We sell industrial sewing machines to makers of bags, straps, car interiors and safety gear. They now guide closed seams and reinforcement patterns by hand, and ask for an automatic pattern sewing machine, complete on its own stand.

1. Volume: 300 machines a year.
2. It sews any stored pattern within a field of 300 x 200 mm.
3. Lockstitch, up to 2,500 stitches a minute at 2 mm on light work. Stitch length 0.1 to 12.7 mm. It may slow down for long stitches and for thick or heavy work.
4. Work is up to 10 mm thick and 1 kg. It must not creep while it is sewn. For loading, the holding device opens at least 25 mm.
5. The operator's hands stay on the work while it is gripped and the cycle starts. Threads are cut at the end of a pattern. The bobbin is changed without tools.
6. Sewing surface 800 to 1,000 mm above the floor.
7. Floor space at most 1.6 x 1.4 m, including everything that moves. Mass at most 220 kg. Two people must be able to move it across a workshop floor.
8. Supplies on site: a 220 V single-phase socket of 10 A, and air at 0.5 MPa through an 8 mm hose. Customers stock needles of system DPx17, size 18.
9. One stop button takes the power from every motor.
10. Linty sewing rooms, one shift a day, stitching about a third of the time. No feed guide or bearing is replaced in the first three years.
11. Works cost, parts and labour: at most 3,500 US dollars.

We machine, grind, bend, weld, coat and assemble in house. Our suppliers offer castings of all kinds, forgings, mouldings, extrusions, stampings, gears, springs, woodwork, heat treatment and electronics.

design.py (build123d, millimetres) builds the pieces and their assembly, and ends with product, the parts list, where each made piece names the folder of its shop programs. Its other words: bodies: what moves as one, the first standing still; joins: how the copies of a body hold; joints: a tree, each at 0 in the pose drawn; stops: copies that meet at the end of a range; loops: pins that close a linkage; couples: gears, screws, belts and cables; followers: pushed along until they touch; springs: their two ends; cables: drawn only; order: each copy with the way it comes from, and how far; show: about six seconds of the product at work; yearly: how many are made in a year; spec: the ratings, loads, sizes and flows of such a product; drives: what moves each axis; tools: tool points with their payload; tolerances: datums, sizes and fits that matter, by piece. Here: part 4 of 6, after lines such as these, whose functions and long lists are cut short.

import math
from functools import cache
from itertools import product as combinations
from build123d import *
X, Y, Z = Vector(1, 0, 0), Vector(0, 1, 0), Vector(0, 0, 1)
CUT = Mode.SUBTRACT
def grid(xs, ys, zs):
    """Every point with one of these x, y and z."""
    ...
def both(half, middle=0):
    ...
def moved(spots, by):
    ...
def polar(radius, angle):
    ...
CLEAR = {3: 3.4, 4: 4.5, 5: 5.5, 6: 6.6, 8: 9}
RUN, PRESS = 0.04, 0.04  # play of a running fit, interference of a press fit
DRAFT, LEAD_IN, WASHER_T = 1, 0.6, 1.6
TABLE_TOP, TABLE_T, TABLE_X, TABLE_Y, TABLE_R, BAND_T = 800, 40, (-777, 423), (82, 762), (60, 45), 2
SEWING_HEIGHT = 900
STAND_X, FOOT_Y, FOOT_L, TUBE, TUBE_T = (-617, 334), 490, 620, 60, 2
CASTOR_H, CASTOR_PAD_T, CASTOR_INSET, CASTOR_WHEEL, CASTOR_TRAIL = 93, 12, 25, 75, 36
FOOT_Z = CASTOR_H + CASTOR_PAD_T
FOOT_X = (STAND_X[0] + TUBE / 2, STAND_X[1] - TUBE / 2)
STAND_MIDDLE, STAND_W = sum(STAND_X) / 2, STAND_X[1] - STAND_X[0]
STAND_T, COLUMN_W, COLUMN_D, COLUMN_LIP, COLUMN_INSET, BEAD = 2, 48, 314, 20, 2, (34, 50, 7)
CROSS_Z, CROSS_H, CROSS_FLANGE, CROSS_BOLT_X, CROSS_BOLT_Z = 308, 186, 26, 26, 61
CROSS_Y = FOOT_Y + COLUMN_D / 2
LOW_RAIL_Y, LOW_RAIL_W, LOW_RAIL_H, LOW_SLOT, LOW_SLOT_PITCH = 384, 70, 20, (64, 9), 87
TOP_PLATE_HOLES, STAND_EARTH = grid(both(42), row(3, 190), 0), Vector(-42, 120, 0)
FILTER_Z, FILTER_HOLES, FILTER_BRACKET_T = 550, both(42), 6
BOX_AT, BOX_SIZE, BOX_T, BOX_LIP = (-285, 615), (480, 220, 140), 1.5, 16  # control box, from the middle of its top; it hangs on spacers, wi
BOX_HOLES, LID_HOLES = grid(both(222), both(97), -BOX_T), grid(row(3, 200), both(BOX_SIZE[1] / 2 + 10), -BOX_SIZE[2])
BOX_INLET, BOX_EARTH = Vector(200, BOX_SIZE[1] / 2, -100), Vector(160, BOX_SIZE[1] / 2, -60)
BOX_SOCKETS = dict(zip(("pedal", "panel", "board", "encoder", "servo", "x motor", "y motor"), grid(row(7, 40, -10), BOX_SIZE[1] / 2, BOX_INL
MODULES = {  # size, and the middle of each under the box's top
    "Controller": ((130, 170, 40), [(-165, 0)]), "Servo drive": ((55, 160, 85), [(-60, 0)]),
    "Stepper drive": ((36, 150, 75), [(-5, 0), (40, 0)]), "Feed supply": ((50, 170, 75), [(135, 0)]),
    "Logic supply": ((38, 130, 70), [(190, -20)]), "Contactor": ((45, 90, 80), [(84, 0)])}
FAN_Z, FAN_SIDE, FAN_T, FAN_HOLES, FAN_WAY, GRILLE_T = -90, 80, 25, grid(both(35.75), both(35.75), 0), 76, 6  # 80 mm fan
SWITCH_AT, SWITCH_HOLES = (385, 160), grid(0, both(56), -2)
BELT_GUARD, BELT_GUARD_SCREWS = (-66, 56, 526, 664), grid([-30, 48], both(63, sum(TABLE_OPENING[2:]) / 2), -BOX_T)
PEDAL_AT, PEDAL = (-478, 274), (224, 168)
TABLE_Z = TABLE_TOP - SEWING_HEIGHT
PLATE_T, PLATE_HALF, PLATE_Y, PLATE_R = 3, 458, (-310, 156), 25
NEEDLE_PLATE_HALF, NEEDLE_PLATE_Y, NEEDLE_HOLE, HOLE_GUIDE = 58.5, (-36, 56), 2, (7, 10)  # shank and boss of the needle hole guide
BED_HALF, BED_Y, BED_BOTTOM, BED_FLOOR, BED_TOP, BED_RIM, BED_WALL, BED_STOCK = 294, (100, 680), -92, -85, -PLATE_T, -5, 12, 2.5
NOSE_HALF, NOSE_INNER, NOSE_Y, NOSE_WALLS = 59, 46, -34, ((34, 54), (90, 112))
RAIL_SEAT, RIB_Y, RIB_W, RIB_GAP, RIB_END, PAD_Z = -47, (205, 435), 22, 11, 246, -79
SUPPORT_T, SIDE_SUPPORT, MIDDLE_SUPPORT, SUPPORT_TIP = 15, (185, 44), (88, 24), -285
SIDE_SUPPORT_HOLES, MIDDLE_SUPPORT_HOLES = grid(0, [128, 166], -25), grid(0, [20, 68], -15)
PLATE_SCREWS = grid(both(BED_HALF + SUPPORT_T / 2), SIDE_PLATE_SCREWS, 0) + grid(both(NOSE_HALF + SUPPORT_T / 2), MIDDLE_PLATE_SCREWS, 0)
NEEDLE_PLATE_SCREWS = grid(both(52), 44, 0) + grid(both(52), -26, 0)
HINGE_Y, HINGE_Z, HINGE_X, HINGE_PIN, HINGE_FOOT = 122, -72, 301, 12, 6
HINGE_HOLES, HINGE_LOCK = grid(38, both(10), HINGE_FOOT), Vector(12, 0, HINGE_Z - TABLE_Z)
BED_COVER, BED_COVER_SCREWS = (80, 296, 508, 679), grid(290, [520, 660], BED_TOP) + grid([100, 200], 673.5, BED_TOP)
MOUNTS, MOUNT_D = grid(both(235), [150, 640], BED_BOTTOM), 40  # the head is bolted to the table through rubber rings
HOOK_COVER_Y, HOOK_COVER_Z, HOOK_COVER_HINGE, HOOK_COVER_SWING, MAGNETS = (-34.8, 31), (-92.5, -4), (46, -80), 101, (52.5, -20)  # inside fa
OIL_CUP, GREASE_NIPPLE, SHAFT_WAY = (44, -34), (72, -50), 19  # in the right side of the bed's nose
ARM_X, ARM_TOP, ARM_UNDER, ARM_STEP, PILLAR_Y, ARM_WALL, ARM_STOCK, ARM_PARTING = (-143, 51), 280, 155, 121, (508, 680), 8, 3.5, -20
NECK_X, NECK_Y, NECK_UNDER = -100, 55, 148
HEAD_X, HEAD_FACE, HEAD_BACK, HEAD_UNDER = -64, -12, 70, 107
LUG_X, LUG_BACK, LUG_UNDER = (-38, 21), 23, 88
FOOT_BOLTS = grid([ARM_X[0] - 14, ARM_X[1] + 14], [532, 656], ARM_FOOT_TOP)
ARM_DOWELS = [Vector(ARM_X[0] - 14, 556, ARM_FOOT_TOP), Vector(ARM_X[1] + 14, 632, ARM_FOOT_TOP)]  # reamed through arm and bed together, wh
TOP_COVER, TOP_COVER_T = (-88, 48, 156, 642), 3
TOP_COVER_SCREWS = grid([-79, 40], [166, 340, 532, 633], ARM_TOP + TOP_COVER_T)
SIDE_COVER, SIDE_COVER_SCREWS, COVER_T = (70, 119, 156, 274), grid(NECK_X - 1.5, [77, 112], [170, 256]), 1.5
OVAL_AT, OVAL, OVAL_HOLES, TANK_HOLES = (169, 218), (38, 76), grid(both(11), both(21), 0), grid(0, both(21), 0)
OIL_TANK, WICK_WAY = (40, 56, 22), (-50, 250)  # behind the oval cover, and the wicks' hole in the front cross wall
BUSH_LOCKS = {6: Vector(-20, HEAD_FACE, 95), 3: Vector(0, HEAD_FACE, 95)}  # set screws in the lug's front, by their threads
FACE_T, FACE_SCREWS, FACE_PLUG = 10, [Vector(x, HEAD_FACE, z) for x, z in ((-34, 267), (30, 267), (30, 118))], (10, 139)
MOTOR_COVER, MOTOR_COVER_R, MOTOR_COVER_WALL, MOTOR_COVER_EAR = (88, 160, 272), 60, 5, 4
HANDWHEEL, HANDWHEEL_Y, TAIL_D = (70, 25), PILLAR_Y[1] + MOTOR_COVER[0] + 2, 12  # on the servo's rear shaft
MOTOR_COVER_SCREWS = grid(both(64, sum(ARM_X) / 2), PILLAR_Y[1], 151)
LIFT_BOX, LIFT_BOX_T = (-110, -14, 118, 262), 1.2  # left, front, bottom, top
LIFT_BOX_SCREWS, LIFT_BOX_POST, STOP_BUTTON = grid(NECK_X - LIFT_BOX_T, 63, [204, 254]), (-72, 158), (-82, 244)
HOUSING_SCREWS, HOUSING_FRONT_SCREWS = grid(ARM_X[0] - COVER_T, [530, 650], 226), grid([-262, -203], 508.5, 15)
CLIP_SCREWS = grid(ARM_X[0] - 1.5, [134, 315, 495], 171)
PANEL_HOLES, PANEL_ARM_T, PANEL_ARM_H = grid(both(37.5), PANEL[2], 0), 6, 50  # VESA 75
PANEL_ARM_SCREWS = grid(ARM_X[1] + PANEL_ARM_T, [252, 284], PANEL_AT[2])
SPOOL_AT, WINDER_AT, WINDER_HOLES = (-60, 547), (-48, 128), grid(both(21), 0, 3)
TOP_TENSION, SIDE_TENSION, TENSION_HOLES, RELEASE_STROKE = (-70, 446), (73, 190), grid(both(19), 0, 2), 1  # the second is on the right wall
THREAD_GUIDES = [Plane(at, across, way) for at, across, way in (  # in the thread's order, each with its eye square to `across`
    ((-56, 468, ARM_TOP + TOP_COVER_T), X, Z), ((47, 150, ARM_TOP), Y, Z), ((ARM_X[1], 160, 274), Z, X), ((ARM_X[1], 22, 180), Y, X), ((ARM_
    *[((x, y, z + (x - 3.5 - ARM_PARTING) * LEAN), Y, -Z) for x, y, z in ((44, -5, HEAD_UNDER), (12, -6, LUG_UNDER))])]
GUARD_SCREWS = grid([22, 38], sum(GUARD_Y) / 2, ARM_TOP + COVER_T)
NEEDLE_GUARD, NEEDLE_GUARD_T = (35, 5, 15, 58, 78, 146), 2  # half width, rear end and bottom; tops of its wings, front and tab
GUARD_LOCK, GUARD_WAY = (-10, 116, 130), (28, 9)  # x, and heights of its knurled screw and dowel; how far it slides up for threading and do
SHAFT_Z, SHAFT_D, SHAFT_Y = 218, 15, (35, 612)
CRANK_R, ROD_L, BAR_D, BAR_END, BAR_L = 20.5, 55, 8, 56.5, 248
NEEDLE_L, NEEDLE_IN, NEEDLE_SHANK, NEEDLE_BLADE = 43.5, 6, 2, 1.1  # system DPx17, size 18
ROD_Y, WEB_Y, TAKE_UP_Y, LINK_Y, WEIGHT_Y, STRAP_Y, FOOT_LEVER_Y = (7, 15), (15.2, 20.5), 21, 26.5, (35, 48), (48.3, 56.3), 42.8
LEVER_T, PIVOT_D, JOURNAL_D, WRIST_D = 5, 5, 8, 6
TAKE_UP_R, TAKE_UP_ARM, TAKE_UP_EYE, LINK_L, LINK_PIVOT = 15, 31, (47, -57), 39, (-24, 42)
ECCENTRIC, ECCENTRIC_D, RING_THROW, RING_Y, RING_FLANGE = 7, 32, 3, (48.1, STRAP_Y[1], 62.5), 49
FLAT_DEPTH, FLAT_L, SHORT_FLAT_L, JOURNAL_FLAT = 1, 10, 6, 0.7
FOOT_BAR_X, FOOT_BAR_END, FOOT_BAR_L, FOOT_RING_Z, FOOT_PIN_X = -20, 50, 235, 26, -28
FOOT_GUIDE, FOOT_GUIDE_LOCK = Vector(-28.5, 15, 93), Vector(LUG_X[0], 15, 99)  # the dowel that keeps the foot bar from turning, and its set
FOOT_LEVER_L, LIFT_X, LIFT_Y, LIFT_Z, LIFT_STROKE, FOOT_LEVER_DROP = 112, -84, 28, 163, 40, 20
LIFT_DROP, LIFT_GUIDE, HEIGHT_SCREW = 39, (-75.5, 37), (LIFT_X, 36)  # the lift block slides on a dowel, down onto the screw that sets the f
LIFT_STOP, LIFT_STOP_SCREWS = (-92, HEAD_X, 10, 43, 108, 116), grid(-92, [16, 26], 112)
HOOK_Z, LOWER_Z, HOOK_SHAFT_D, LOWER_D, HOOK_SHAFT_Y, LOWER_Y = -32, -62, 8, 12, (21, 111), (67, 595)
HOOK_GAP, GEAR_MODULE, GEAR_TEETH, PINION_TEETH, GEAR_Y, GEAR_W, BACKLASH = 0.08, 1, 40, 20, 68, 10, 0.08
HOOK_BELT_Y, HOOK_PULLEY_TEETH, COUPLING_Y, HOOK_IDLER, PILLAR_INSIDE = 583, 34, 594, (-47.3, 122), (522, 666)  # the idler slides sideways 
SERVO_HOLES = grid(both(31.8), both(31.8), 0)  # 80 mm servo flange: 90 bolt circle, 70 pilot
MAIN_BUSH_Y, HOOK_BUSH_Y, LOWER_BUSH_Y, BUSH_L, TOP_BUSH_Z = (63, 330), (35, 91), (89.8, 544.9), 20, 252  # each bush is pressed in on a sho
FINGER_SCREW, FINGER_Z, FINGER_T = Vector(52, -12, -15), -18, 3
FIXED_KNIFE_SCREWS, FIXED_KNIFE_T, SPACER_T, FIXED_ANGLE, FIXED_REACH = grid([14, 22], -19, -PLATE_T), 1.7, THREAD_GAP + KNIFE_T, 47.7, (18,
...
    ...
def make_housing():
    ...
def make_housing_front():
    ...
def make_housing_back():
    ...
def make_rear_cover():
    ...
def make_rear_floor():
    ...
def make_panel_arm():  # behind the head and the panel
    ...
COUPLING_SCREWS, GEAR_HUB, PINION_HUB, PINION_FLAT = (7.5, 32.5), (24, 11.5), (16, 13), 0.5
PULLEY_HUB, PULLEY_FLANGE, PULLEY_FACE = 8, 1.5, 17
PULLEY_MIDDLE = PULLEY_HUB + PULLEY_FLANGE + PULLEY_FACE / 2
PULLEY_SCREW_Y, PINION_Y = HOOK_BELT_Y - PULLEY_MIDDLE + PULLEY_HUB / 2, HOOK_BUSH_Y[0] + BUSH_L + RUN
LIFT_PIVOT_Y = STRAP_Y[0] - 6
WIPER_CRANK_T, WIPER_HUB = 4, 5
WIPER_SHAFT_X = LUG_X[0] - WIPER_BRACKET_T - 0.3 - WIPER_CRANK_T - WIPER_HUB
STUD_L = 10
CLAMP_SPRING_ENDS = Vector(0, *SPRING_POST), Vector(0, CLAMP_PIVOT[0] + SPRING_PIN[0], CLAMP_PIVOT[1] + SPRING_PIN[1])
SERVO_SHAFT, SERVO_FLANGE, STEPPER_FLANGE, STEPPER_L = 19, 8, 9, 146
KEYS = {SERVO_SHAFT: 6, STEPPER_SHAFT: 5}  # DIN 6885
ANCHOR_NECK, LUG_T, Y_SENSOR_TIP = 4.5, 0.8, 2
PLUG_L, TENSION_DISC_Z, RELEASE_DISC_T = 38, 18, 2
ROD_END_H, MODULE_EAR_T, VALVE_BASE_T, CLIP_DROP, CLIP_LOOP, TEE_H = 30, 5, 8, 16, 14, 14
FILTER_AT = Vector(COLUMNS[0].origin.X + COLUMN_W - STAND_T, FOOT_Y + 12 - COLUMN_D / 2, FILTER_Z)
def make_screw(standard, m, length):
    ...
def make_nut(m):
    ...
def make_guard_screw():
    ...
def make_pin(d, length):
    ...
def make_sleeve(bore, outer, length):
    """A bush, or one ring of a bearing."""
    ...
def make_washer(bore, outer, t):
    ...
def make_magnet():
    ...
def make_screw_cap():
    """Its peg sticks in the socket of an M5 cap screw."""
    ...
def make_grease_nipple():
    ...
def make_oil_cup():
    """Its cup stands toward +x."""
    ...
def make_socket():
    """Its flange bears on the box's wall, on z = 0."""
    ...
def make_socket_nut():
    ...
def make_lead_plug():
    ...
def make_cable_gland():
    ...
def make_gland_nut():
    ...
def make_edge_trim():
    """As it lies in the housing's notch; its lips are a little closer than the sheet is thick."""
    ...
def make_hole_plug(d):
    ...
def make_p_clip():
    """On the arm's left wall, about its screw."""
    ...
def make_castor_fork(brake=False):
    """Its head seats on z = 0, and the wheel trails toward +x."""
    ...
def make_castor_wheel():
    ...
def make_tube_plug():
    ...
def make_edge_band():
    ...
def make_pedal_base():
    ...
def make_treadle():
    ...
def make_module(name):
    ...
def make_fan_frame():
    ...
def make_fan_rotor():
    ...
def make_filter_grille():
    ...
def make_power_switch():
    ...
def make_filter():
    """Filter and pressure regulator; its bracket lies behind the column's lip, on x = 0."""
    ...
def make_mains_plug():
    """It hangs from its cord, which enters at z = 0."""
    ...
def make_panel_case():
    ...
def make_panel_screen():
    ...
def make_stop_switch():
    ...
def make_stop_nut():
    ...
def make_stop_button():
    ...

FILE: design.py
def make_winder():
    with BuildPart() as winder:
        block(-28, 28, -12, 12, 0, 3, 10)
        revolved([(0, 3), (8, 3), (8, 9), (13, 9), (13, 11), (3, 11), (3, 25, 1), (0, 25)])
        rod(7, Vector(14, 8.5, 3), Z, 12)
        slab(strap((14, 9, 3.5), (38, 10, 3), (46, -8, 2.5)), Z, 13, 17)  # trip lever
        rod(CLEAR[4], WINDER_HOLES, -Z, 3, CUT)
    return winder.part


def make_tension_body():
    """Flange, release solenoid, inner disc, spring cup and knob, on z = 0."""
    seat, cup = TENSION_DISC_Z, TENSION_DISC_Z + RELEASE_DISC_T + RELEASE_STROKE
    with BuildPart() as body:
        slab(strap((TENSION_HOLES[0].X, 0, 5), (0, 0, 14), (TENSION_HOLES[1].X, 0, 5)), Z, 0, TENSION_HOLES[0].Z)
        revolved([(0, 0), (13, 0), (13, seat - 4), (8, seat - 4), (8, seat - 2), (11, seat - 2), (11, seat), (2.5, seat), (2.5, cup), (7, cup), (4.5, cup + 12), (10, cup + 12), (10, cup + 20, 1.5), (0, cup + 20)])
        rod(CLEAR[4], TENSION_HOLES, -Z, TENSION_HOLES[0].Z, CUT)
    return body.part


def make_release_disc():
    return make_washer(5.1, 22, RELEASE_DISC_T)


def make_check_spring():
    """The arm and eye of a torsion spring that is coiled inside the tension; the thread draws it 10 mm."""
    with BuildPart() as wire:
        block(-0.4, 0.4, 8, 21.4, TENSION_DISC_Z - 4, TENSION_DISC_Z - 3.2)
        rod(6, Vector(0, 24, TENSION_DISC_Z - 4), Z, 0.8)
        rod(4.4, Vector(0, 24, TENSION_DISC_Z - 4), Z, 0.8, CUT)
    return wire.part


def make_oil_tank():
    """Its neck reaches through the arm's wall to the oval cover, on z = 0."""
    w, h, deep = OIL_TANK
    back = -ARM_WALL - deep
    with BuildPart() as tank:
        block(*both(w / 2), *both(h / 2), back, -ARM_WALL, 4)
        rod(10, Vector(0, 0, 0), -Z, ARM_WALL)
        block(*both(w / 2 - 2), *both(h / 2 - 2), back + 2, -ARM_WALL - 8, 2, mode=CUT)
        rod(5, Vector(0, 0, 0), -Z, ARM_WALL + 8, CUT)
        rod(4, moved(TANK_HOLES, -Z * ARM_WALL), -Z, 6.5, CUT)
    return tank.part


def make_handwheel():
    d, length = HANDWHEEL
    with BuildPart() as wheel:
        revolved([(TAIL_D / 2, 0), (13, 0), (13, 10), (d / 2, 10, 3), (d / 2, length, 4), (d / 2 - 8, length), (d / 2 - 10, length - 4), (TAIL_D / 2, length - 4)])
        rod(5, Vector(0, 0, 5), X, 13, CUT)
    return wheel.part


def make_thread_cone():
    with BuildPart() as cone:
        revolved([(5.5, 20), (26, 16), (34, 0), (37, 0), (37, 2), (27, 19), (20, 21), (13, 108), (13, 116), (5.5, 116)])
    return cone.part


def make_thread():
    with BuildPart() as thread:
        revolved([(20, 21), (24, 21), (22, 100, 3), (13, 108)])
    return thread.part


def motor_case(side, pilot, flange, length, holes, clear, shaft):
    """Its face lies on z = 0, with the shaft toward +z; the corners are relieved for the screws."""
    with BuildPart() as case:
        block(*both(side / 2), *both(side / 2), -length, 0, 4)
        rod(clear + 8, moved(holes, -Z * flange), -Z, length, CUT)
        for spot in holes:
            block(*sorted((spot.X, 2 * spot.X)), *sorted((spot.Y * 0.82, 2 * spot.Y)), -length, -flange, mode=CUT)
        rod(clear, holes, -Z, flange, CUT)
        rod(pilot - 0.05, Vector(0, 0, 0), Z, 2)
        rod(shaft + 0.1, Vector(0, 0, 2), -Z, length - 4, CUT)
        rod(0.6 * side + 1, Vector(0, 0, -12), -Z, length - 26, CUT)
    return case.part


def make_servo_case():
    with BuildPart() as case:
        add(motor_case(80, 70, SERVO_FLANGE, 74, SERVO_HOLES, CLEAR[5], SERVO_SHAFT))
        rod(60, Vector(0, 0, -74), -Z, 26)  # encoder
        rod(TAIL_D + 0.1, Vector(0, 0, 0), -Z, 100, CUT)
    return case.part


def make_stepper_case():
    with BuildPart() as case:
        add(motor_case(86, STEPPER_PILOT, STEPPER_FLANGE, STEPPER_L - 20, STEPPER_HOLES, 6.5, STEPPER_SHAFT))
        block(-28, 28, -28, 28, -STEPPER_L, 20 - STEPPER_L, 8)  # encoder
    return case.part


def make_rotor(side, case, d, length, tail=0):
    """tail: how far behind the motor's face a rear shaft ends, with a flat on it."""
    with BuildPart() as shaft:
        rod(d, Vector(0, 0, 7 - case), Z, case - 7 + length)
        rod(0.6 * side, Vector(0, 0, -12.2), -Z, case - 26.4)
        block(*both(KEYS[d] / 2), 0, d / 2 + 0.4 * KEYS[d], length / 4, length - 2)
        if tail:
            rod(TAIL_D, Vector(0, 0, 0), -Z, tail)
            flats([(TAIL_D / 2 - FLAT_DEPTH, -tail, 20 - tail)])
    return shaft.part


def keyway(bore, side, z0, z1):
    block(*both(KEYS[bore] / 2), *sorted((0, side * (bore / 2 + 0.46 * KEYS[bore]))), z0, z1, mode=CUT)


def make_coupling():
    with BuildPart() as coupling:
        revolved([(SHAFT_D / 2, 0), (20, 0), (20, 15), (17, 15), (17, 25), (20, 25), (20, 40), (SERVO_SHAFT / 2, 40), (SERVO_SHAFT / 2, 20), (SHAFT_D / 2, 20)])
        rod(6, grid(0, 0, COUPLING_SCREWS), X, 20, CUT)
        keyway(SERVO_SHAFT, -1, 20, 40)
    return coupling.part


def toothed(teeth, z0, z1):
    """The rim of an HTD 5M pulley."""
    r, step = pitch_radius(teeth) - BELT_LAND, 360 / teeth
    groove = [(r - 0.01, -1.85), (r - BELT_TOOTH - 0.1, -1.2), (r - BELT_TOOTH - 0.1, 1.2), (r - 0.01, 1.85)]
    slab(outline([polar(radius, 90 + (k + 0.5) * step + math.degrees(side / r)) for k in range(teeth) for radius, side in groove]), Z, z0, z1)


def pulley_hub(teeth):
    return teeth * BELT_PITCH / math.pi - 6


def make_pulley(teeth, bore, flanged=True):
    flange, face = teeth * BELT_PITCH / math.pi + 4, PULLEY_HUB + PULLEY_FLANGE
    with BuildPart() as pulley:
        toothed(teeth, face, face + PULLEY_FACE)
        rod(pulley_hub(teeth), Vector(0, 0, 0), Z, face)
        if flanged:
            rod(flange, grid(0, 0, [PULLEY_HUB, face + PULLEY_FACE]), Z, PULLEY_FLANGE)
        rod(bore, Vector(0, 0, 0), Z, 30, CUT)
        rod(4, Vector(0, 0, PULLEY_HUB / 2), X, flange, CUT)
        if bore in KEYS:
            keyway(bore, 1, 0, 30)
    return pulley.part


def make_idler_wheel():
    with BuildPart() as wheel:
        toothed(FEED_TEETH, *both(PULLEY_FACE / 2, IDLER_REACH))
        rod(10.05, Vector(0, 0, 0), Z, 40, CUT)
    return wheel.part


def make_idler_axle():
    near, far = both(PULLEY_FACE / 2 + 0.1, IDLER_REACH)
    with BuildPart() as axle:
        revolved([(0, -16), (4, -16), (4, 0), (7, 0), (7, near), (5, near), (5, far), (7, far), (7, far + 3), (0, far + 3)])
    return axle.part


def make_belt(name):
    """Round its wheels, the first on z."""
    wheels, length = BELTS[name], belt_length(BELTS[name])
    count = round(length / BELT_PITCH)

    def along(s, inward):
        for (angle, straight, wrapped), (u0, v0, first), (u1, v1, second) in zip(belt_runs(wheels), wheels, wheels[1:] + wheels[:1]):
            if s < straight:
                return Vector(u0, v0) + Vector(pitch_radius(first) - inward, -s).rotate(Axis.Z, angle)
            if s < straight + wrapped:
                return Vector(u1, v1) + Vector(polar(pitch_radius(second) - inward, angle - math.degrees((s - straight) / pitch_radius(second))))
            s -= straight + wrapped

    tooth = [(-1.7, BELT_LAND), (-0.9, BELT_LAND + BELT_TOOTH), (0.9, BELT_LAND + BELT_TOOTH), (1.7, BELT_LAND)]
    inside = Wire.make_polygon([along((k + 0.5) * length / count + u, inward) for k in range(count) for u, inward in tooth])
    back = strap(*[(u, v, pitch_radius(teeth) + BELT_BACK) for u, v, teeth in wheels + wheels[:len(wheels) - 2]])
    with BuildPart() as belt:
        extrude(Face(back.face().outer_wire(), [inside]).moved(Pos(0, 0, -BELT_W / 2)), amount=BELT_W, dir=Z)
    return belt.part


def rail_section(size, play=0):
    w, h = RAILS[size][0] / 2 + play, RAILS[size][1]
    side = [(w, 0), (w, h - 3.5 - play), (w - 1, h - 2.5), (w, h - 1.5 + play), (w, h + play)]
    return outline(side + [(-u, v) for u, v in side[::-1]])


def make_rail(size):
    height, length = RAILS[size][1:3]
    with BuildPart() as rail:
        slab(rail_section(size), X, -length / 2, length / 2)
        hole("drill", 3.5, grid(rail_holes(size), 0, 0), Z, height)
        hole("flat", 6, grid(rail_holes(size), 0, height), -Z, RAIL_SINK)
    return rail.part


def make_rail_block(size):
    height, width, length = RAILS[size][4:7]
    with BuildPart() as carriage:
        block(*both(length / 2 - 6), -width / 2, width / 2, height / 4, height)
        block(*both(length / 2), *both(width / 2 - 0.5), height / 4, height - 0.5)  # end caps with wipers
        slab(rail_section(size, 0.03), X, -length, length, CUT)
        rod(3, grid(*block_holes(size), height), -Z, RAILS[size][9], CUT)
    return carriage.part


def make_wiper_ring():
    with BuildPart() as ring:
        revolved([(Y_SHAFT_D / 2 + 0.05, -4), (Y_BUSH[0] / 2 + 0.2, -4), (Y_BUSH[0] / 2 + 0.2, 0), (18, 0), (18, WIPER_RING_T, 1.5), (Y_SHAFT_D / 2 + 0.05, WIPER_RING_T)])
    return ring.part


def cylinder_ports(bore, stroke):
    side, length = CYLINDERS[bore][:2]
    return grid(0, -side / 2, [-6, 6 - length - stroke])


def cylinder_corners(bore):
    return grid(both(CYLINDERS[bore][2] / 2), both(CYLINDERS[bore][2] / 2), 0)


def make_cylinder(bore, stroke, single=False):
    """Its front face lies on z = 0; an elbow stands in each port, but a single-acting one breathes through its front port."""
    side, length, _, m, rod_d = CYLINDERS[bore][:5]
    with BuildPart() as body:
        block(*both(side / 2), *both(side / 2), -length - stroke, 0, 3)
        for x in both(side / 2):  # sensor grooves
            rod(4.5, grid(x, both(4), 0), -Z, length + stroke, CUT)
        rod(m, cylinder_corners(bore), -Z, length + stroke, CUT)
        rod(rod_d + 0.05, Vector(0, 0, 0), -Z, 10, CUT)
        rod(bore, Vector(0, 0, -10), -Z, stroke + 12, CUT)
        rod(8, cylinder_ports(bore, stroke)[single:], -Y, 10)
        if single:
            rod(3, cylinder_ports(bore, stroke)[0], Y, 3, CUT)
    return body.part


def make_piston(bore, stroke):
    rod_d, reach, m = CYLINDERS[bore][4:]
    with BuildPart() as piston:
        rod(bore - 0.05, Vector(0, 0, -22 - stroke), Z, 12)
        rod(rod_d, Vector(0, 0, reach), -Z, reach + stroke + 10)
        rod(m, Vector(0, 0, reach), -Z, 2 * m + 2, CUT)
    return piston.part


def make_rod_end():
    """Its eye lies on x, and its shank points down."""
    with BuildPart() as end:
        slab(strap((0, 0, 9), (0, -14, 4.5)), X, -3.4, 3.4)
        rod(9, Vector(-4.5, 0, 0), X, 9)
        rod(10, Vector(0, 0, -12), -Z, ROD_END_H - 12)
        hexagon(11, -ROD_END_H, 5 - ROD_END_H)
        rod(CLAMP_PIN_D + 0.02, Vector(-4.5, 0, 0), X, 9, CUT)
        rod(6, Vector(0, 0, -ROD_END_H), Z, 12, CUT)
    return end.part


def make_hose_tee():
    with BuildPart() as tee:
        rod(4, Vector(0, 0, 0), -Z, HOSE_SHELF_T)
        hexagon(10, 0, 10)
        rod(12, Vector(-22, 0, TEE_H), X, 30)
        for y in both(5.5):
            rod(10, Vector(2, y, TEE_H), X, 18)
        rod(9, Vector(-22, 0, TEE_H), X, 6, CUT)
    return tee.part


def make_hose_collet():
    with BuildPart() as collet:
        rod(13, Vector(-22, 0, TEE_H), -X, 5)
        rod(9, Vector(-22, 0, TEE_H), X, 6)
    return collet.part


def make_solenoid():
    """Its base lies on z = 0, and the plunger comes out toward +x."""
    with BuildPart() as frame:
        block(-15, 15, -8, 8, 0, 14)
        for side in (-1, 1):  # the coil shows between the frame's ends
            block(-13.8, 13.8, *sorted((side * 6.5, side * 8)), 2.4, 12.8, mode=CUT)
        rod(5.6, Vector(15, 0, SOLENOID_AXIS), -X, 26, CUT)
        rod(3, grid(SOLENOID_HOLES, 0, 0), Z, SOLENOID_THREAD, CUT)
    return frame.part


def make_plunger():
    with BuildPart() as plunger:
        rod(5.5, Vector(SOLENOID_STROKE - 11, 0, SOLENOID_AXIS), X, SOLENOID_EYE + 14 - SOLENOID_STROKE)
        rod(2, Vector(SOLENOID_EYE, 0, 0), Z, 14, CUT)
    return plunger.part


TRIM_PORTS = [Vector(x, TRIM_BODY[2] / 2, z) for x, z in ((4, -6), (-4, 6 - TRIM_BODY[1]))]


def make_trim_cylinder():
    """Its front face lies on z = 0; it is screwed on by its side toward -y, and its elbows stand on the other."""
    w, length, h = TRIM_BODY
    with BuildPart() as body:
        block(*both(w / 2), *both(h / 2), -length, 0, 1.5)
        rod(6.05, Vector(0, 0, 0), -Z, 6, CUT)
        rod(12, Vector(0, 0, -6), -Z, TRIM_STROKE + 6, CUT)
        rod(3, TRIM_HOLES, Y, 6.5, CUT)
        rod(6, TRIM_PORTS, Y, 8)
    return body.part


def make_trim_piston():
    """With its rod out."""
    with BuildPart() as piston:
        revolved([(0, -12), (5.97, -12), (5.97, -6), (3, -6), (3, TRIM_REACH), (2.5, TRIM_REACH), (2.5, TRIM_REACH + 5.5), (0, TRIM_REACH + 5.5)])
    return piston.part


def make_hole_guide():
    """Its boss carries the work at the feed plate's height; the needle's hole is flared and polished at both ends."""
    (shank, boss), r, top = HOLE_GUIDE, NEEDLE_HOLE / 2, FEED_Z + FEED_T
    with BuildPart() as guide:
        revolved([(r + 1.2, -PLATE_T), (shank / 2 + 0.01, -PLATE_T), (shank / 2 + 0.01, 0), (boss / 2, 0), (shank / 2, top, 1), (r + 0.5, top), (r, top - 0.7, 1), (r, -1, 1)])
    return guide.part


HOOK_SCREWS = [Y.rotate(Axis.Z, angle) for angle in both(45)]


def make_hook():
    """A double-capacity rotary hook about z, which points forward from the needle's plane."""
    point = -NEEDLE_BLADE / 2 - HOOK_GAP
    with BuildPart() as hook:
        revolved([(17, point), (20, point), (20, -15, 2), (9, -18), (9, -31.5), (5.8, -31.5), (5.8, -34), (HOOK_SHAFT_D / 2, -34), (HOOK_SHAFT_D / 2, -20), (0, -20), (0, -13.5), (17, -13.5)])
        slab(outline([(0, 0), polar(30, 40), polar(30, 105)]), Z, -7, 0, CUT)  # the gap ahead of the point
        for way in HOOK_SCREWS:
            rod(4, Vector(0, 0, -26), way, 9, CUT)
    return hook.part


def make_basket():
    with BuildPart() as basket:
        revolved([(13.2, 6), (16.9, 6), (16.9, -13.3), (0, -13.3), (0, -12), (13.2, -12)])
        block(-2.2, 2.2, 8, 20, 2.5, 7, mode=CUT)  # notch for the finger
        rod(3, Vector(0, 8, 0), Y, 12, CUT)  # the needle's way
    return basket.part


def make_bobbin_case():
    with BuildPart() as case:
        revolved([(0, -12), (13.1, -12), (13.1, -1.5, 1.5), (0, -1.5)])
        block(-9, 7, -2.5, 2.5, -1.5, 0, 1)  # latch
    return case.part


def make_needle():
    with BuildPart() as needle:
        revolved([(0, 0), (NEEDLE_SHANK / 2, 0), (NEEDLE_SHANK / 2, -13), (NEEDLE_BLADE / 2, -16), (NEEDLE_BLADE / 2, 4 - NEEDLE_L), (0.05, -NEEDLE_L), (0, -NEEDLE_L)])
        block(-0.2, 0.2, -1, 1, 4.5 - NEEDLE_L, 6 - NEEDLE_L, mode=CUT)
    return needle.part


def make_x_sensor():
    (left, right), y = [spot.X for spot in X_SENSOR_SCREWS], RIB_Y[0]
    with BuildPart() as sensor:
        block(left - 6, right + 11, y - 6, y + 6, RAIL_SEAT, X_SENSOR_SCREWS[0].Z, 1)
        block(right + 4, right + 11, y - 6, y + 6, X_SENSOR_SCREWS[0].Z, SLIDE_Z[0] - 1.5, 1)  # the sensing face looks up
        rod(CLEAR[3], X_SENSOR_SCREWS, -Z, 12, CUT)
    return sensor.part


def make_y_sensor():
    with BuildPart() as sensor:
        rod(8, Vector(0, 0, SIDE_PLATE_T + Y_SENSOR_TIP), -Z, 30)
        hexagon(13, -4, 0)
    return sensor.part


def make_valves():
    with BuildPart() as valves:
        block(-30, 30, -17, 17, 0, VALVE_BASE_T, 2)
        for x in VALVES:
            block(x - 6.7, x + 6.7, -17, 17, VALVE_BASE_T, 30, 1)
            block(x - 6, x + 6, -10, 10, 30, 52, 3)  # coil
        rod(CLEAR[4], VALVE_HOLES, Z, VALVE_BASE_T, CUT)
    return valves.part


# ======== Places
HEAD, CARRIAGE = Pos(0, 0, SEWING_HEIGHT), Pos(CARRIAGE_X, 0, SEWING_HEIGHT)
CLAMP, FLOOR = CARRIAGE * Pos(TILT_AT) * Rot(CLAMP_TILT, 0, 0) * Pos(-TILT_AT), Pos(0, 0, 0)
CLAMP_BACK, CLAMP_UP = Y.rotate(Axis.X, CLAMP_TILT), Z.rotate(Axis.X, CLAMP_TILT)


def seat(spot, way, across=None):
    """A piece's z along way, and its x along across."""
    return Plane(origin=spot, x_dir=across, z_dir=way).location


def forward(x, y, z, angle=0):
    """A flat piece that turns about y, with its back at y."""
    return seat((x, y, z), -Y, X.rotate(Axis.Y, -angle))


def sideways(x, y, z, angle=0):
    """A flat piece that turns about x, with its left face at x."""
    return seat((x, y, z), X, Y.rotate(Axis.X, angle))


def each(piece, places, frame=HEAD):
    return [frame * (Pos(at) if isinstance(at, Vector) else at.location if isinstance(at, Plane) else at) * piece for at in places]


def world(spot, frame=HEAD):
    return [round(v, 3) for v in Vector(spot) + frame.position]


SIDES = {"left": -1, "right": 1}
FOOT_ENDS = grid(FOOT_X, both(FOOT_L / 2 - CASTOR_INSET, FOOT_Y), CASTOR_H)
CASTORS = [Pos(spot) * Rot(0, 0, turn) for spot, turn in zip(FOOT_ENDS, (-58, -75, 160, -120))]
CROSS_BOLTS = grid(both(STAND_W / 2 - CROSS_BOLT_X, STAND_MIDDLE), CROSS_Y - STAND_T, both(CROSS_BOLT_Z, CROSS_Z))
HOOK_PULLEYS = [Plane((0, HOOK_BELT_Y - PULLEY_MIDDLE, z), Z, Y) for z in (LOWER_Z, SHAFT_Z)]
X_PULLEY, Y_PULLEY = X_MOTOR.offset(MOTOR_BRACKET_T + IDLER_REACH - PULLEY_MIDDLE), Y_MOTOR.offset(SIDE_PLATE_T + IDLER_REACH - PULLEY_MIDDLE)
IDLERS = [Plane((X_BELT_L / 2, IDLER_BRACKET_AT.Y, X_BELT_Z), X, -Y), Plane((SIDE_PLATE_X, Y_MOTOR_Y + Y_BELT_L, Y_BELT_Z), Y, X), Plane((HOOK_IDLER[0], HOOK_BELT_Y + IDLER_REACH, HOOK_IDLER[1]), X, -Y)]
HOOK_RUNS = belt_runs(BELTS["Hook belt"])
IDLER_TURNS = [0, 0, -HOOK_RUNS[1][0] - math.degrees((sum(HOOK_RUNS[0][1:]) + HOOK_RUNS[1][1]) / FEED_R)]  # their teeth stand in the belts'
IDLER_BOLT = Vector(HOOK_IDLER[0], PILLAR_Y[1], HOOK_IDLER[1])
X_CLAMP_Z, Y_CLAMP_Z = SLIDE_Z[1] + JAW_T + BELT_GRIP, Y_SHAFT_Z + YOKE_T / 2 + BELT_GRIP
GEAR, PINION = Plane((0, GEAR_Y, LOWER_Z), Z, Y), Plane((0, PINION_Y + PINION_HUB[1] + GEAR_W, HOOK_Z), Z.rotate(Axis.Y, 180 / PINION_TEETH), -Y)
HOOK_AT, HOOK_COLLAR = Plane(forward(0, 0, HOOK_Z)), Plane((0, HOOK_BUSH_Y[1] - RUN, HOOK_Z), Z, -Y)
MAIN_COLLARS = [Plane((0, y, SHAFT_Z), -X, Y) for y in (MAIN_BUSH_Y[1] - 11.1, MAIN_BUSH_Y[1] + BUSH_L + 0.1)]
RING, HANDWHEEL_AT = Plane((0, RING_Y[0], SHAFT_Z + ECCENTRIC), X, Y), Plane((0, HANDWHEEL_Y, SHAFT_Z), Z, Y)
WIPER_CRANK_AT = Plane(sideways(WIPER_SHAFT_X + WIPER_HUB, WIPER_Y, WIPER_Z, 90 + WIPER_SWING / 2))
GRILLES = [Plane(BOX_TOP + end.origin, end.x_dir, end.z_dir) for end in BOX_ENDS]
BOX_FAN, SOCKET_PLACES = Plane(GRILLES[0].offset(-BOX_T).origin, Y, X), [seat(BOX_TOP + spot, Y) for spot in BOX_SOCKETS.values()]
SOLENOID = Plane(WIPER_SOLENOID, -Y, -X)
PLUNGER_EYE = SOLENOID.from_local_coords((SOLENOID_EYE, 0, 0.6))

TENSION = Plane((*TOP_TENSION, ARM_TOP + TOP_COVER_T - STUD_L), X, Z)
TAPES = [seat((x, -12, FEED_Z), Z, Y) for x in both((FRAME_HALF + FEED_WINDOW[0]) / 2)] + grid(both(TAPE[0] / 2 + 5), [(FEED_Y[0] + FEED_WINDOW[1]) / 2, (FEED_Y[1] + FEED_WINDOW[2]) / 2], FEED_Z)
BEAM_RAIL = Plane((0, BEAM_RAIL_Y, BEAM_MIDDLE), X, -Y)
LEVER_X = (-CLAMP_LEVER_X - LEVER_T, CLAMP_LEVER_X)
CLAMP_SPRING_WAY = (CLAMP_SPRING_ENDS[1] - CLAMP_SPRING_ENDS[0]).normalized()
CLAMP_SPRING_SEATS = [CLAMP_SPRING_ENDS[0] - CLAMP_SPRING_WAY * SPRING_NECK_D / 2 + X * x for x in both(SPRING_X)]
LINK_AT, KNEE_AT = Vector(LINK_PIVOT[0], LINK_Y + LEVER_T + 0.5, SHAFT_Z + LINK_PIVOT[1]), Vector(KNEE.real, LINK_Y, SHAFT_Z + KNEE.imag)
HOP_AT, LIFT_AT = Vector(HOP_PIN.real, STRAP_Y[0], HOP_PIN.imag), Vector(LIFT_X, LIFT_PIVOT_Y, LIFT_Z)
PIVOT_BUSHES = [LINK_AT - Y * 0.5, KNEE_AT - Y * 0.5, HOP_AT - Y * 0.5, LIFT_AT + Y * (LEVER_T + 0.5)]
STOP_AT = seat((STOP_BUTTON[0], LIFT_BOX[1], STOP_BUTTON[1]), -Y)
PLUG_AT, COUPLING = Vector(250, 383, 220), Plane((0, COUPLING_Y, SHAFT_Z), Z, Y)
NUTS_M4 = [seat(BOX_TOP + BOX_EARTH + Y * LUG_T, Y), *[seat(spot, X) for spot in on(BOX_FAN.offset(FAN_T), FAN_HOLES)], *[seat(spot, -X) for spot in on(GRILLES[1].offset(-BOX_T), FAN_HOLES)],
           HEAD * seat(THREAD_GUIDES[0].offset(-TOP_COVER_T).origin, -Z)]
NUTS_M6 = [*[seat((CARRIAGE_X + x, CLAMP_EYE_Y + ROD_END_H, CLAMP_ROD_Z), Y, Z) for x in both(CYLINDER_X)], *[seat((*at, ARM_TOP), -Z) for at in (SPOOL_AT, TOP_TENSION)],
           *[seat((x, YOKE_Y + YOKE_BAR, Y_SHAFT_Z), Y) for x in Y_SHAFT_X]]
EARTH_LUGS = [seat(BOX_TOP + BOX_EARTH - Y * BOX_T, -Y, X), HEAD * seat((ARM_X[0], *EARTH_AT), -X, -Y), seat(TOP_PLATES[1] + STAND_EARTH, -Z, X), seat(BOX_TOP + BOX_EARTH, Y, -X)]
MODULE_PLACES = {name: [seat(BOX_TOP + Vector(*at, -BOX_T), -Z, X) for at in places] for name, (_, places) in MODULES.items()}

# ======== Screws: set screws, hinge screws, studs and all screws of the moving feed go in with medium thread locker
CAP, SUNK, PAN, SET, HEX, WOOD, TAPPING = "ISO4762", "ISO10642", "ISO7045", "ISO4026", "ISO4017", "WOOD", "TAPPING"
SCREW_NAMES = {CAP: "Cap screw M", SUNK: "Countersunk screw M", PAN: "Pan screw M", SET: "Set screw M", HEX: "Hexagon bolt M", WOOD: "Wood screw ", TAPPING: "Tapping screw "}


def set_screw(m, length, plane, radius, z, body, way=None):
    """A set screw that bears on a shaft of this radius, along the plane's x."""
    way = way or plane.x_dir
    return SET, m, length, [plane.origin + plane.z_dir * z + way * (radius + length)], -way, body


def lifted(spots, z):
    return [Vector(spot.X, spot.Y, z) for spot in spots]


STAND_SCREWS = {  # what they hold: standard, thread, length, where the heads bear, the way they point, body
    "cross beam": (HEX, 8, 12, CROSS_BOLTS, Y, "frame"),
    "filter": (PAN, 5, 8, moved(grid(STAND_T, 0, FILTER_HOLES), FILTER_AT), -X, "frame"),
    "table": (WOOD, 5, 30, [at + spot + Z * 0.6 for at in TOP_PLATES for spot in TOP_PLATE_HOLES], Z, "frame"),
    "modules": (PAN, 4, 6, moved(MODULE_SCREWS, BOX_TOP), -Z, "frame"),
    "box earth": (PAN, 4, 8, [BOX_TOP + BOX_EARTH - Y * (BOX_T + LUG_T)], Y, "frame"),
    "stand earth": (PAN, 4, 5, [TOP_PLATES[1] + STAND_EARTH - Z * LUG_T], Z, "frame"),
    "fan": (PAN, 4, 40, on(GRILLES[0].offset(GRILLE_T), FAN_HOLES), X, "frame"),
    "outlet": (PAN, 4, 12, on(GRILLES[1].offset(GRILLE_T), FAN_HOLES), -X, "frame"),
    "control box": (TAPPING, 4.8, 65, moved(BOX_HOLES, BOX_TOP), Z, "frame"),
    "belt guard": (TAPPING, 4.8, 25, moved(BELT_GUARD_SCREWS, Z * (TABLE_TOP - TABLE_T)), Z, "frame"),
    "box lid": (PAN, 3, 6, moved(LID_HOLES, BOX_TOP - Z * BOX_T), Z, "frame"),
    "switch": (TAPPING, 4.8, 25, moved(SWITCH_HOLES, Vector(*SWITCH_AT, TABLE_TOP - TABLE_T)), Z, "frame")}
HEAD_SCREWS = {
    "head": (CAP, 6, 60, lifted(MOUNTS, TABLE_Z - TABLE_T - WASHER_T), Z, "frame"),
    "hinges": (WOOD, 5, 30, [spot - Z * 0.6 for plane in HINGES for spot in on(plane, HINGE_HOLES)], -Z, "frame"),
    **{f"{name} hinge pin": (SET, 6, 8, on(plane, [HINGE_LOCK - Y * ((HINGE_PIN - RUN) / 2 + 8)]), plane.y_dir, "frame") for name, plane in zip(SIDES, HINGES)},
    **{f"{name} side support": (CAP, 8, 25, moved(SIDE_SUPPORT_HOLES, X * side * (BED_HALF + SUPPORT_T)), -X * side, "frame") for name, side in SIDES.items()},
    **{f"{name} middle support": (CAP, 6, 25, moved(MIDDLE_SUPPORT_HOLES, X * side * (NOSE_HALF + SUPPORT_T)), -X * side, "frame") for name, side in SIDES.items()},
    "work plate": (SUNK, 4, 10, PLATE_SCREWS, -Z, "frame"),
    "bed cover": (PAN, 4, 8, moved(BED_COVER_SCREWS, Z * COVER_T), -Z, "frame"),
    "needle plate": (SUNK, 4, 10, NEEDLE_PLATE_SCREWS, -Z, "frame"),
    "trim cylinder": (SUNK, 3, 8, lifted(on(TRIM_CYLINDER, TRIM_HOLES), 0), -Z, "frame"),
    "fixed knife": (PAN, 3, 6, moved(FIXED_KNIFE_SCREWS, -Z * (SPACER_T + FIXED_KNIFE_T)), Z, "frame"),
    "finger": (PAN, 4, 10, [FINGER_SCREW], -Z, "frame"),
    "gear": set_screw(5, 6, GEAR, LOWER_D / 2 - FLAT_DEPTH, GEAR_W + GEAR_HUB[1] / 2, "lower shaft"),
    "pinion": set_screw(4, 4, PINION, HOOK_SHAFT_D / 2 - PINION_FLAT, GEAR_W + PINION_HUB[1] / 2, "hook"),
    "hook collar": set_screw(4, 4, HOOK_COLLAR, HOOK_SHAFT_D / 2, HOOK_SHAFT_D / 2, "hook"),
    **{f"hook {k}": set_screw(4, 5, HOOK_AT, HOOK_SHAFT_D / 2, -26, "hook", way.rotate(Axis.X, 90)) for k, way in enumerate(HOOK_SCREWS, 1)},
    "lower pulley": set_screw(4, 12, HOOK_PULLEYS[0], LOWER_D / 2 - FLAT_DEPTH, PULLEY_HUB / 2, "lower shaft"),
    "arm": (CAP, 8, 30, FOOT_BOLTS, -Z, "frame"),
    "front collar": set_screw(5, 5, MAIN_COLLARS[0], SHAFT_D / 2, 5.5, "main shaft", Z),
    "rear collar": set_screw(5, 5, MAIN_COLLARS[1], SHAFT_D / 2, 5.5, "main shaft", Z),
    "upper pulley": set_screw(4, 12, HOOK_PULLEYS[1], SHAFT_D / 2 - FLAT_DEPTH, PULLEY_HUB / 2, "main shaft"),
    "hook idler": (CAP, 8, 30, [IDLER_BOLT + Y * WASHER_T], -Y, "frame"),
    "handwheel": set_screw(5, 8, HANDWHEEL_AT, TAIL_D / 2 - FLAT_DEPTH, 5, "main shaft"),
    "coupling front": set_screw(6, 12, COUPLING, SHAFT_D / 2 - FLAT_DEPTH, COUPLING_SCREWS[0], "main shaft"),
    "coupling rear": set_screw(6, 10, COUPLING, SERVO_SHAFT / 2, COUPLING_SCREWS[1], "main shaft"),
    "servo": (CAP, 5, 16, moved(on(SERVO, SERVO_HOLES), Y * SERVO_FLANGE), -Y, "frame"),
    "crank": (SET, 6, 12, [Vector(0, sum(WEIGHT_Y) / 2, SHAFT_Z - SHAFT_D / 2 + FLAT_DEPTH - 12)], Z, "main shaft"),
    "eccentric ring": set_screw(3, 8, RING, (ECCENTRIC_D - RUN) / 2, sum(RING_Y[1:]) / 2 - RING_Y[0], "main shaft"),
    "link post": (SET, 5, 8, lifted([LINK_LOCK], LINK_AT.Z + 4 + 8), -Z, "frame"),
    "needle crank": (SET, 4, 6, [Vector(0, sum(WEIGHT_Y) / 2, SHAFT_Z + TAKE_UP_R + JOURNAL_D / 2 - JOURNAL_FLAT + 6)], -Z, "main shaft"),
    "bar clamp": (SET, 6, 6, [Vector(0, -BAR_D / 2 - 6, WRIST_Z)], Y, "needle bar"),
    "needle": (SET, 3, 3, [Vector(NEEDLE_SHANK / 2 + 3, 0, BAR_END + NEEDLE_IN / 2)], -X, "needle bar"),
    "foot clamp": (SET, 4, 6, [Vector(FOOT_BAR_X, -BAR_D / 2 - 6, FOOT_PIN_Z)], Y, "foot bar"),
    "inner foot": (CAP, 4, 6, [Vector(FOOT_BAR_X, -BAR_D / 2 - 6, FOOT_BAR_END + 6)], Y, "foot bar"),
    **{f"bush lock {m}": (SET, m, 6, [Vector(spot.X, -(BAR_D + 4 + PRESS) / 2 - 6, spot.Z)], Y, "frame") for m, spot in BUSH_LOCKS.items()},
    "foot guide": (SET, 4, 6, [Vector(FOOT_GUIDE.X - PIVOT_D / 2 - 6, FOOT_GUIDE.Y, FOOT_GUIDE_LOCK.Z)], X, "frame"),
    "lift cylinder": (CAP, 4, 12, lifted(on(LIFT_CYLINDER, cylinder_holes(16)), SHELF_Z + 5.5), -Z, "frame"),
    "lift block": (CAP, 4, 16, [Vector(LIFT_X, LIFT_Y, LIFT_Z - 1.5)], Z, "lifter"),
    "lift stop": (CAP, 4, 35, LIFT_STOP_SCREWS, X, "frame"),
    "foot height": (SET, 5, 30, [Vector(*HEIGHT_SCREW, LIFT_Z - 6 - LIFT_DROP - 30)], Z, "frame"),
    "lift shelf": (CAP, 4, 45, SHELF_SCREWS, X, "frame"),
    "cover post": (CAP, 4, 20, [Vector(HEAD_X - 15, 1, LIFT_BOX_POST[1])], X, "frame"),
    "lift cover side": (PAN, 4, 8, LIFT_BOX_SCREWS, X, "frame"),
    "lift cover front": (PAN, 4, 8, [Vector(LIFT_BOX_POST[0], LIFT_BOX[1], LIFT_BOX_POST[1])], Y, "frame"),
    "wiper bracket": (CAP, 3, 12, moved(WIPER_SCREWS, X * 3.5), X, "frame"),
    "wiper solenoid": (CAP, 3, 12, grid(LUG_X[0] - 1, [WIPER_SOLENOID.Y + y for y in SOLENOID_HOLES], WIPER_SOLENOID.Z), -X, "frame"),
    "wiper": (PAN, 3, 6, [Vector(WIPER_X + 1, WIPER_Y, WIPER_Z)], -X, "wiper"),
    "wiper crank": set_screw(3, 3, WIPER_CRANK_AT, 2, -WIPER_HUB / 2, "wiper", -WIPER_CRANK_AT.x_dir),
    "guard": (PAN, 4, 8, GUARD_SCREWS, -Z, "frame"),
    "tension": (PAN, 4, 10, on(SIDE_TENSION_AT, TENSION_HOLES), -X, "frame"),
    "face cover": (CAP, 5, 12, moved(FACE_SCREWS, Y * (5 - FACE_T)), Y, "frame"),
    "motor cover": (CAP, 5, 12, moved(MOTOR_COVER_SCREWS, Y * MOTOR_COVER_EAR), -Y, "frame"),
    "top cover": (SUNK, 4, 10, TOP_COVER_SCREWS, -Z, "frame"),
    "winder": (PAN, 4, 10, moved(WINDER_HOLES, Vector(*WINDER_AT, ARM_TOP)), -Z, "frame"),
    "side cover": (PAN, 4, 8, SIDE_COVER_SCREWS, X, "frame"),
    "oval cover": (PAN, 3, 8, on(OVAL_PLANE.offset(TOP_COVER_T), OVAL_HOLES), X, "frame"),
    "oil tank": (PAN, 4, 16, on(OVAL_PLANE.offset(TOP_COVER_T), TANK_HOLES), X, "frame"),
    "oil hole": (PAN, 4, 5, [OVAL_PLANE.offset(TOP_COVER_T).origin], X, "frame"),
    "clips": (PAN, 4, 8, CLIP_SCREWS, X, "frame"),
    "valves": (CAP, 4, 16, on(VALVE_PLANE.offset(VALVE_BASE_T), VALVE_HOLES), X, "frame"),
    "board": (PAN, 3, 6, on(BOARD_PLANE.offset(BOARD[2]), BOARD_HOLES), X, "frame"),
    "head earth": (PAN, 4, 8, [Vector(ARM_X[0] - LUG_T, *EARTH_AT)], X, "frame"),
    "housing top": (PAN, 4, 8, HOUSING_SCREWS, X, "frame"),
    "housing front": (PAN, 4, 8, HOUSING_FRONT_SCREWS, Y, "frame"),
    "rear cover": (PAN, 4, 8, REAR_COVER_SCREWS, X, "frame"),
    "panel arm": (CAP, 6, 14, PANEL_ARM_SCREWS, -X, "frame"),
    "panel": (CAP, 4, 14, moved(on(PANEL_PLANE, PANEL_HOLES), PANEL_PLANE.y_dir * PANEL_ARM_T), -PANEL_PLANE.y_dir, "frame"),
    "x rails": (CAP, 3, 12, lifted(X_RAIL_SCREWS, RAIL_SEAT + RAILS["15 x 400"][1] - RAIL_SINK), -Z, "frame"),
    "x sensor": (CAP, 3, 16, X_SENSOR_SCREWS, -Z, "frame"),
    "stop blocks": (CAP, 5, 40, [spot for plane in STOP_BLOCKS for spot in on(plane, STOP_HOLES)], -Z, "frame"),
    "x motor": (CAP, 6, 16, on(X_MOTOR.offset(-STEPPER_FLANGE), STEPPER_HOLES), -Y, "frame"),
    "x pulley": set_screw(4, 6, X_PULLEY, STEPPER_SHAFT / 2, PULLEY_HUB / 2, "x rotor"),
    "x motor bracket": (CAP, 6, 20, moved(MOTOR_BRACKET_HOLES, MOTOR_BRACKET_AT), -Z, "frame"),
    "x idler bracket": (CAP, 6, 16, moved(IDLER_BRACKET_HOLES, IDLER_BRACKET_AT), -Z, "frame"),
    "y motor": (CAP, 6, 16, on(Y_MOTOR.offset(-STEPPER_FLANGE), STEPPER_HOLES), X, "frame"),
    "y pulley": set_screw(4, 6, Y_PULLEY, STEPPER_SHAFT / 2, PULLEY_HUB / 2, "y rotor"),
    "y motor plate": (CAP, 6, 55, SIDE_PLATE_BOLTS, X, "frame"),
    "beam rail": (CAP, 3, 8, moved(BEAM_RAIL_SCREWS, Y * (RAIL_SINK - RAILS["wide 9"][1])), Y, "beam"),
    **{f"{name} beam cap": (SUNK, 3, 8, grid(side * (BEAM_HALF + 2), BEAM_Y[0] + 14, both(12, BEAM_MIDDLE)), -X * side, "beam") for name, side in SIDES.items()},
    "y belt": (CAP, 3, 16, lifted(Y_CLAMP_SCREWS, Y_CLAMP_Z + JAW_T), -Z, "beam")}
CARRIAGE_SCREWS = {
    "x slide": (CAP, 3, 8, moved(SLIDE_SCREWS, -Z * 3.5), -Z, "x slide"),
    "link rail": (CAP, 3, 12, moved(LINK_RAIL_SCREWS, Z * (RAILS["15 x 300"][1] - RAIL_SINK)), -Z, "x slide"),
    "x belt": (CAP, 3, 20, lifted(X_CLAMP_SCREWS, X_CLAMP_Z + BELT_CLAMP_T), -Z, "x slide"),
    "sheets": (SUNK, 3, 8, SHEET_SCREWS, -Z, "x slide"),
    "post": (CAP, 3, 12, moved(LINK_BLOCK_SCREWS, -Z * 6), -Z, "carriage"),
    "base to post": (CAP, 5, 25, POST_SCREWS, -Z, "carriage"),
    "base": (SUNK, 5, 20, BASE_SCREWS, Z, "carriage"),
    "back": (SUNK, 5, 16, BACK_SCREWS, -Y, "carriage"),
    "back to blocks": (CAP, 3, 8, moved(BEAM_BLOCK_SCREWS, Y * BACK_SINK), Y, "carriage"),
    "hose shelf": (CAP, 3, 8, moved(HOSE_SHELF_SCREWS, Z * HOSE_SHELF_T), -Z, "carriage"),
    "cylinder plate": (SUNK, 4, 16, CYLINDER_PLATE_SCREWS, -Y, "carriage"),
    "cylinders": (CAP, 5, 16, CYLINDER_SCREWS, Y, "carriage"),
    "feed plate": (CAP, 5, 16, moved(TONGUE_SCREWS, Z * (FEED_T + TONGUE_BAR_T)), -Z, "carriage")}
CLAMP_SCREWS = {
    "guide plate": (CAP, 5, 16, moved(GUIDE_PLATE_SCREWS, Y * 5.5), Y, "carriage"),
    "guides": (CAP, 5, 35, GUIDE_SCREWS, Y, "carriage"),
    "frame": (PAN, 4, 10, moved(FRAME_SCREWS, Z * FRAME_SINK), Z, "clamp"),
    "holder": (CAP, 4, 10, HOLDER_SCREWS, -Z, "clamp")}
SCREW_KINDS, SCREW_SETS = {}, {}  # each kind's size and places; each set's copies, way, length and body
for frame, sets in ((FLOOR, STAND_SCREWS), (HEAD, HEAD_SCREWS), (CARRIAGE, CARRIAGE_SCREWS), (CLAMP, CLAMP_SCREWS)):
    for use, (standard, m, length, spots, way, body) in sets.items():
        kind = f"{SCREW_NAMES[standard]}{m}x{length}"
        places = SCREW_KINDS.setdefault(kind, ((standard, m, length), []))[1]
        SCREW_SETS[use] = [f"{kind}-{len(places) + k + 1}" for k in range(len(spots))], way.rotate(Axis.X, CLAMP_TILT) if frame is CLAMP else way, length, body
        places += [frame * seat(spot, -way) for spot in spots]


def screws(kind):
    size, places = SCREW_KINDS[kind]
    return each(make_screw(*size), places, FLOOR)


if __name__ == "__main__":
    assembly = Compound(children=[
        *each(make_stand_foot(), grid(FOOT_X, FOOT_Y, FOOT_Z), FLOOR),  # Stand foot
        *each(make_castor_pad(), FOOT_ENDS, FLOOR),  # Castor pad
        COLUMNS[0].location * make_left_column(),  # Left column-1
        COLUMNS[1].location * make_right_column(),  # Right column-1
        *each(make_top_plate(), TOP_PLATES, FLOOR),  # Top plate
        Pos(STAND_MIDDLE, LOW_RAIL_Y, FOOT_Z) * make_low_rail(),  # Low rail-1
        Pos(STAND_MIDDLE, CROSS_Y, CROSS_Z) * make_cross_beam(),  # Cross beam-1

        *each(make_tube_plug(), [seat((x, FOOT_Y + side * FOOT_L / 2, FOOT_Z + TUBE / 2), Y * side, X) for side in (-1, 1) for x in FOOT_X], FLOOR),  # Tube plug
        *each(make_castor_fork(), CASTORS[:2], FLOOR),  # Castor fork
        *each(make_castor_fork(brake=True), CASTORS[2:], FLOOR),  # Brake castor fork
        *each(make_castor_wheel(), [at * seat((CASTOR_TRAIL, 0, CASTOR_WHEEL / 2 - CASTOR_H), Y) for at in CASTORS[:2]], FLOOR),  # Castor wheel
        *each(make_castor_wheel(), [at * seat((CASTOR_TRAIL, 0, CASTOR_WHEEL / 2 - CASTOR_H), Y) for at in CASTORS[2:]], FLOOR),  # Brake castor wheel
        Pos(0, 0, TABLE_TOP) * make_table(),  # Table-1
        Pos(0, 0, TABLE_TOP) * make_edge_band(),  # Edge band-1
        Pos(FILTER_AT) * make_filter(),  # Filter regulator-1
        Pos(BOX_TOP) * make_control_box(),  # Control box-1
        Pos(BOX_TOP) * make_box_lid(),  # Box lid-1
        Pos(0, 0, TABLE_TOP - TABLE_T) * make_belt_guard(),  # Belt guard-1
        *each(make_module("Controller"), MODULE_PLACES["Controller"], FLOOR),  # Controller
        *each(make_module("Servo drive"), MODULE_PLACES["Servo drive"], FLOOR),  # Servo drive
        *each(make_module("Stepper drive"), MODULE_PLACES["Stepper drive"], FLOOR),  # Stepper drive
        *each(make_module("Feed supply"), MODULE_PLACES["Feed supply"], FLOOR),  # Feed supply
        *each(make_module("Logic supply"), MODULE_PLACES["Logic supply"], FLOOR),  # Logic supply
        *each(make_module("Contactor"), MODULE_PLACES["Contactor"], FLOOR),  # Contactor
        *each(make_socket(), SOCKET_PLACES, FLOOR),  # Socket
        *each(make_socket_nut(), SOCKET_PLACES, FLOOR),  # Socket nut
        *each(make_lead_plug(), SOCKET_PLACES, FLOOR),  # Lead plug
        seat(BOX_TOP + BOX_INLET, Y) * make_cable_gland(),  # Cable gland-1
        seat(BOX_TOP + BOX_INLET, Y) * make_gland_nut(),  # Gland nut-1
        BOX_FAN.location * make_fan_frame(),  # Fan frame-1
        BOX_FAN.location * make_fan_rotor(),  # Fan rotor-1
        *each(make_filter_grille(), GRILLES, FLOOR),  # Filter grille
        *each(make_nut(4), NUTS_M4, FLOOR),  # Nut M4
        Pos(*SWITCH_AT, TABLE_TOP - TABLE_T) * make_power_switch(),  # Power switch-1
        Pos(PLUG_AT) * Rot(0, 0, 20) * make_mains_plug(),  # Mains plug-1
        Pos(*PEDAL_AT, TABLE_TOP) * make_pedal_base(),  # Pedal base-1
        Pos(PEDAL_AT[0] - PEDAL[0] / 4 + 2, PEDAL_AT[1], TABLE_TOP) * make_treadle(),  # Clamp treadle-1
        Pos(PEDAL_AT[0] + PEDAL[0] / 4 - 2, PEDAL_AT[1], TABLE_TOP) * make_treadle(),  # Start treadle-1
        *each(make_nut(8), [seat(spot + Y * 2 * STAND_T, Y) for spot in CROSS_BOLTS] + [HEAD * plane.offset(-t).reverse().location for plane, t in zip(IDLERS, (IDLER_BRACKET_T, SIDE_PLATE_T))], FLOOR),  # Nut M8

        HEAD * make_bed(),  # Bed-1
        *each(make_sleeve(CLEAR[6], MOUNT_D, BED_BOTTOM - TABLE_Z), [seat(spot, -Z) for spot in MOUNTS]),  # Rubber mount
        *each(make_washer(6.4, 18, WASHER_T), lifted(MOUNTS, TABLE_Z - TABLE_T - WASHER_T)),  # Wide washer M6
        *each(make_hinge_block(), HINGES),  # Hinge block
        *each(make_hinge_pin(), [seat((side * (HINGE_X - 19), HINGE_Y, HINGE_Z), X * side) for side in (-1, 1)]),  # Hinge pin
        *each(make_side_support(), grid(both(BED_HALF + SUPPORT_T / 2), 0, BED_TOP)),  # Side support
        *each(make_middle_support(), grid(both(NOSE_HALF + SUPPORT_T / 2), 0, BED_TOP)),  # Middle support
        HEAD * make_work_plate(),  # Work plate-1
        HEAD * Pos(0, 0, BED_TOP) * make_bed_cover(),  # Bed cover-1
        HEAD * make_needle_plate(),  # Needle plate-1
        HEAD * make_hole_guide(),  # Needle hole guide-1
        HEAD * make_hook_cover(),  # Hook cover-1
        *each(make_magnet(), [seat((x, HOOK_COVER_Y[0], MAGNETS[1]), Y) for x in both(MAGNETS[0])]),  # Magnet
        HEAD * seat((nose_side(OIL_CUP[1]) + 0.1, *OIL_CUP), X, Z) * make_oil_cup(),  # Oil cup-1
        HEAD * seat((nose_side(GREASE_NIPPLE[1]) + 0.1, *GREASE_NIPPLE), X) * make_grease_nipple(),  # Grease nipple-1
        HEAD * make_arm(),  # Arm-1
        *each(make_pin(8, 24), lifted(ARM_DOWELS, BED_TOP - 12)),  # Dowel 8x24
        HEAD * Pos(0, HEAD_FACE, 0) * make_face_cover(),  # Face cover-1
        *each(make_hole_plug(10), [seat((FACE_PLUG[0], HEAD_FACE - FACE_T, FACE_PLUG[1]), -Y), *KEY_WAYS]),  # Hole plug 10
        *each(make_hole_plug(SHAFT_WAY), [seat((0, BED_Y[1], LOWER_Z), Y), seat((0, NOSE_WALLS[0][0] - 1.3, LOWER_Z), -Y)]),  # Hole plug 19
        HEAD * seat(FACE_SCREWS[2] - Y * FACE_T, -Y) * make_screw_cap(),  # Screw cap-1
        HEAD * make_take_up_guard(),  # Take-up guard-1
        HEAD * make_needle_guard(),  # Needle guard-1
        HEAD * seat((GUARD_LOCK[0], HEAD_FACE - FACE_T - NEEDLE_GUARD_T, GUARD_LOCK[1]), -Y) * make_guard_screw(),  # Guard screw-1
        HEAD * Pos(0, PILLAR_Y[1], 0) * make_motor_cover(),  # Motor cover-1
        HEAD * Pos(0, 0, ARM_TOP) * make_top_cover(),  # Top cover-1
        HEAD * Pos(NECK_X, 0, 0) * make_side_cover(),  # Side cover-1
        HEAD * OVAL_PLANE.location * make_oval_cover(),  # Oval cover-1
        HEAD * OVAL_PLANE.location * make_oil_tank(),  # Oil tank-1
        HEAD * make_lift_cover(),  # Lift cover-1
        HEAD * Pos(HEAD_X, 0, LIFT_BOX_POST[1]) * make_cover_post(),  # Cover post-1
        HEAD * STOP_AT * make_stop_switch(),  # Stop switch-1
        HEAD * STOP_AT * make_stop_nut(),  # Stop nut-1
        HEAD * STOP_AT * make_stop_button(),  # Stop button-1
        HEAD * make_housing(),  # Housing-1
        HEAD * Pos(0, MOTOR_BRACKET_Y, 0) * make_housing_front(),  # Housing front-1
        HEAD * Pos(0, MOTOR_BRACKET_Y, 0) * make_edge_trim(),  # Edge trim-1
        HEAD * Pos(0, PILLAR_Y[1] - COVER_T, 0) * make_housing_back(),  # Housing back-1
        HEAD * make_rear_cover(),  # Rear cover-1
        HEAD * make_rear_floor(),  # Rear floor-1
        HEAD * make_panel_arm(),  # Panel arm-1
        HEAD * PANEL_PLANE.location * make_panel_case(),  # Panel case-1
        HEAD * PANEL_PLANE.location * make_panel_screen(),  # Panel screen-1
        *each(make_p_clip(), moved(CLIP_SCREWS, X * 1.5)),  # Cable clip
        HEAD * VALVE_PLANE.location * make_valves(),  # Valve block-1
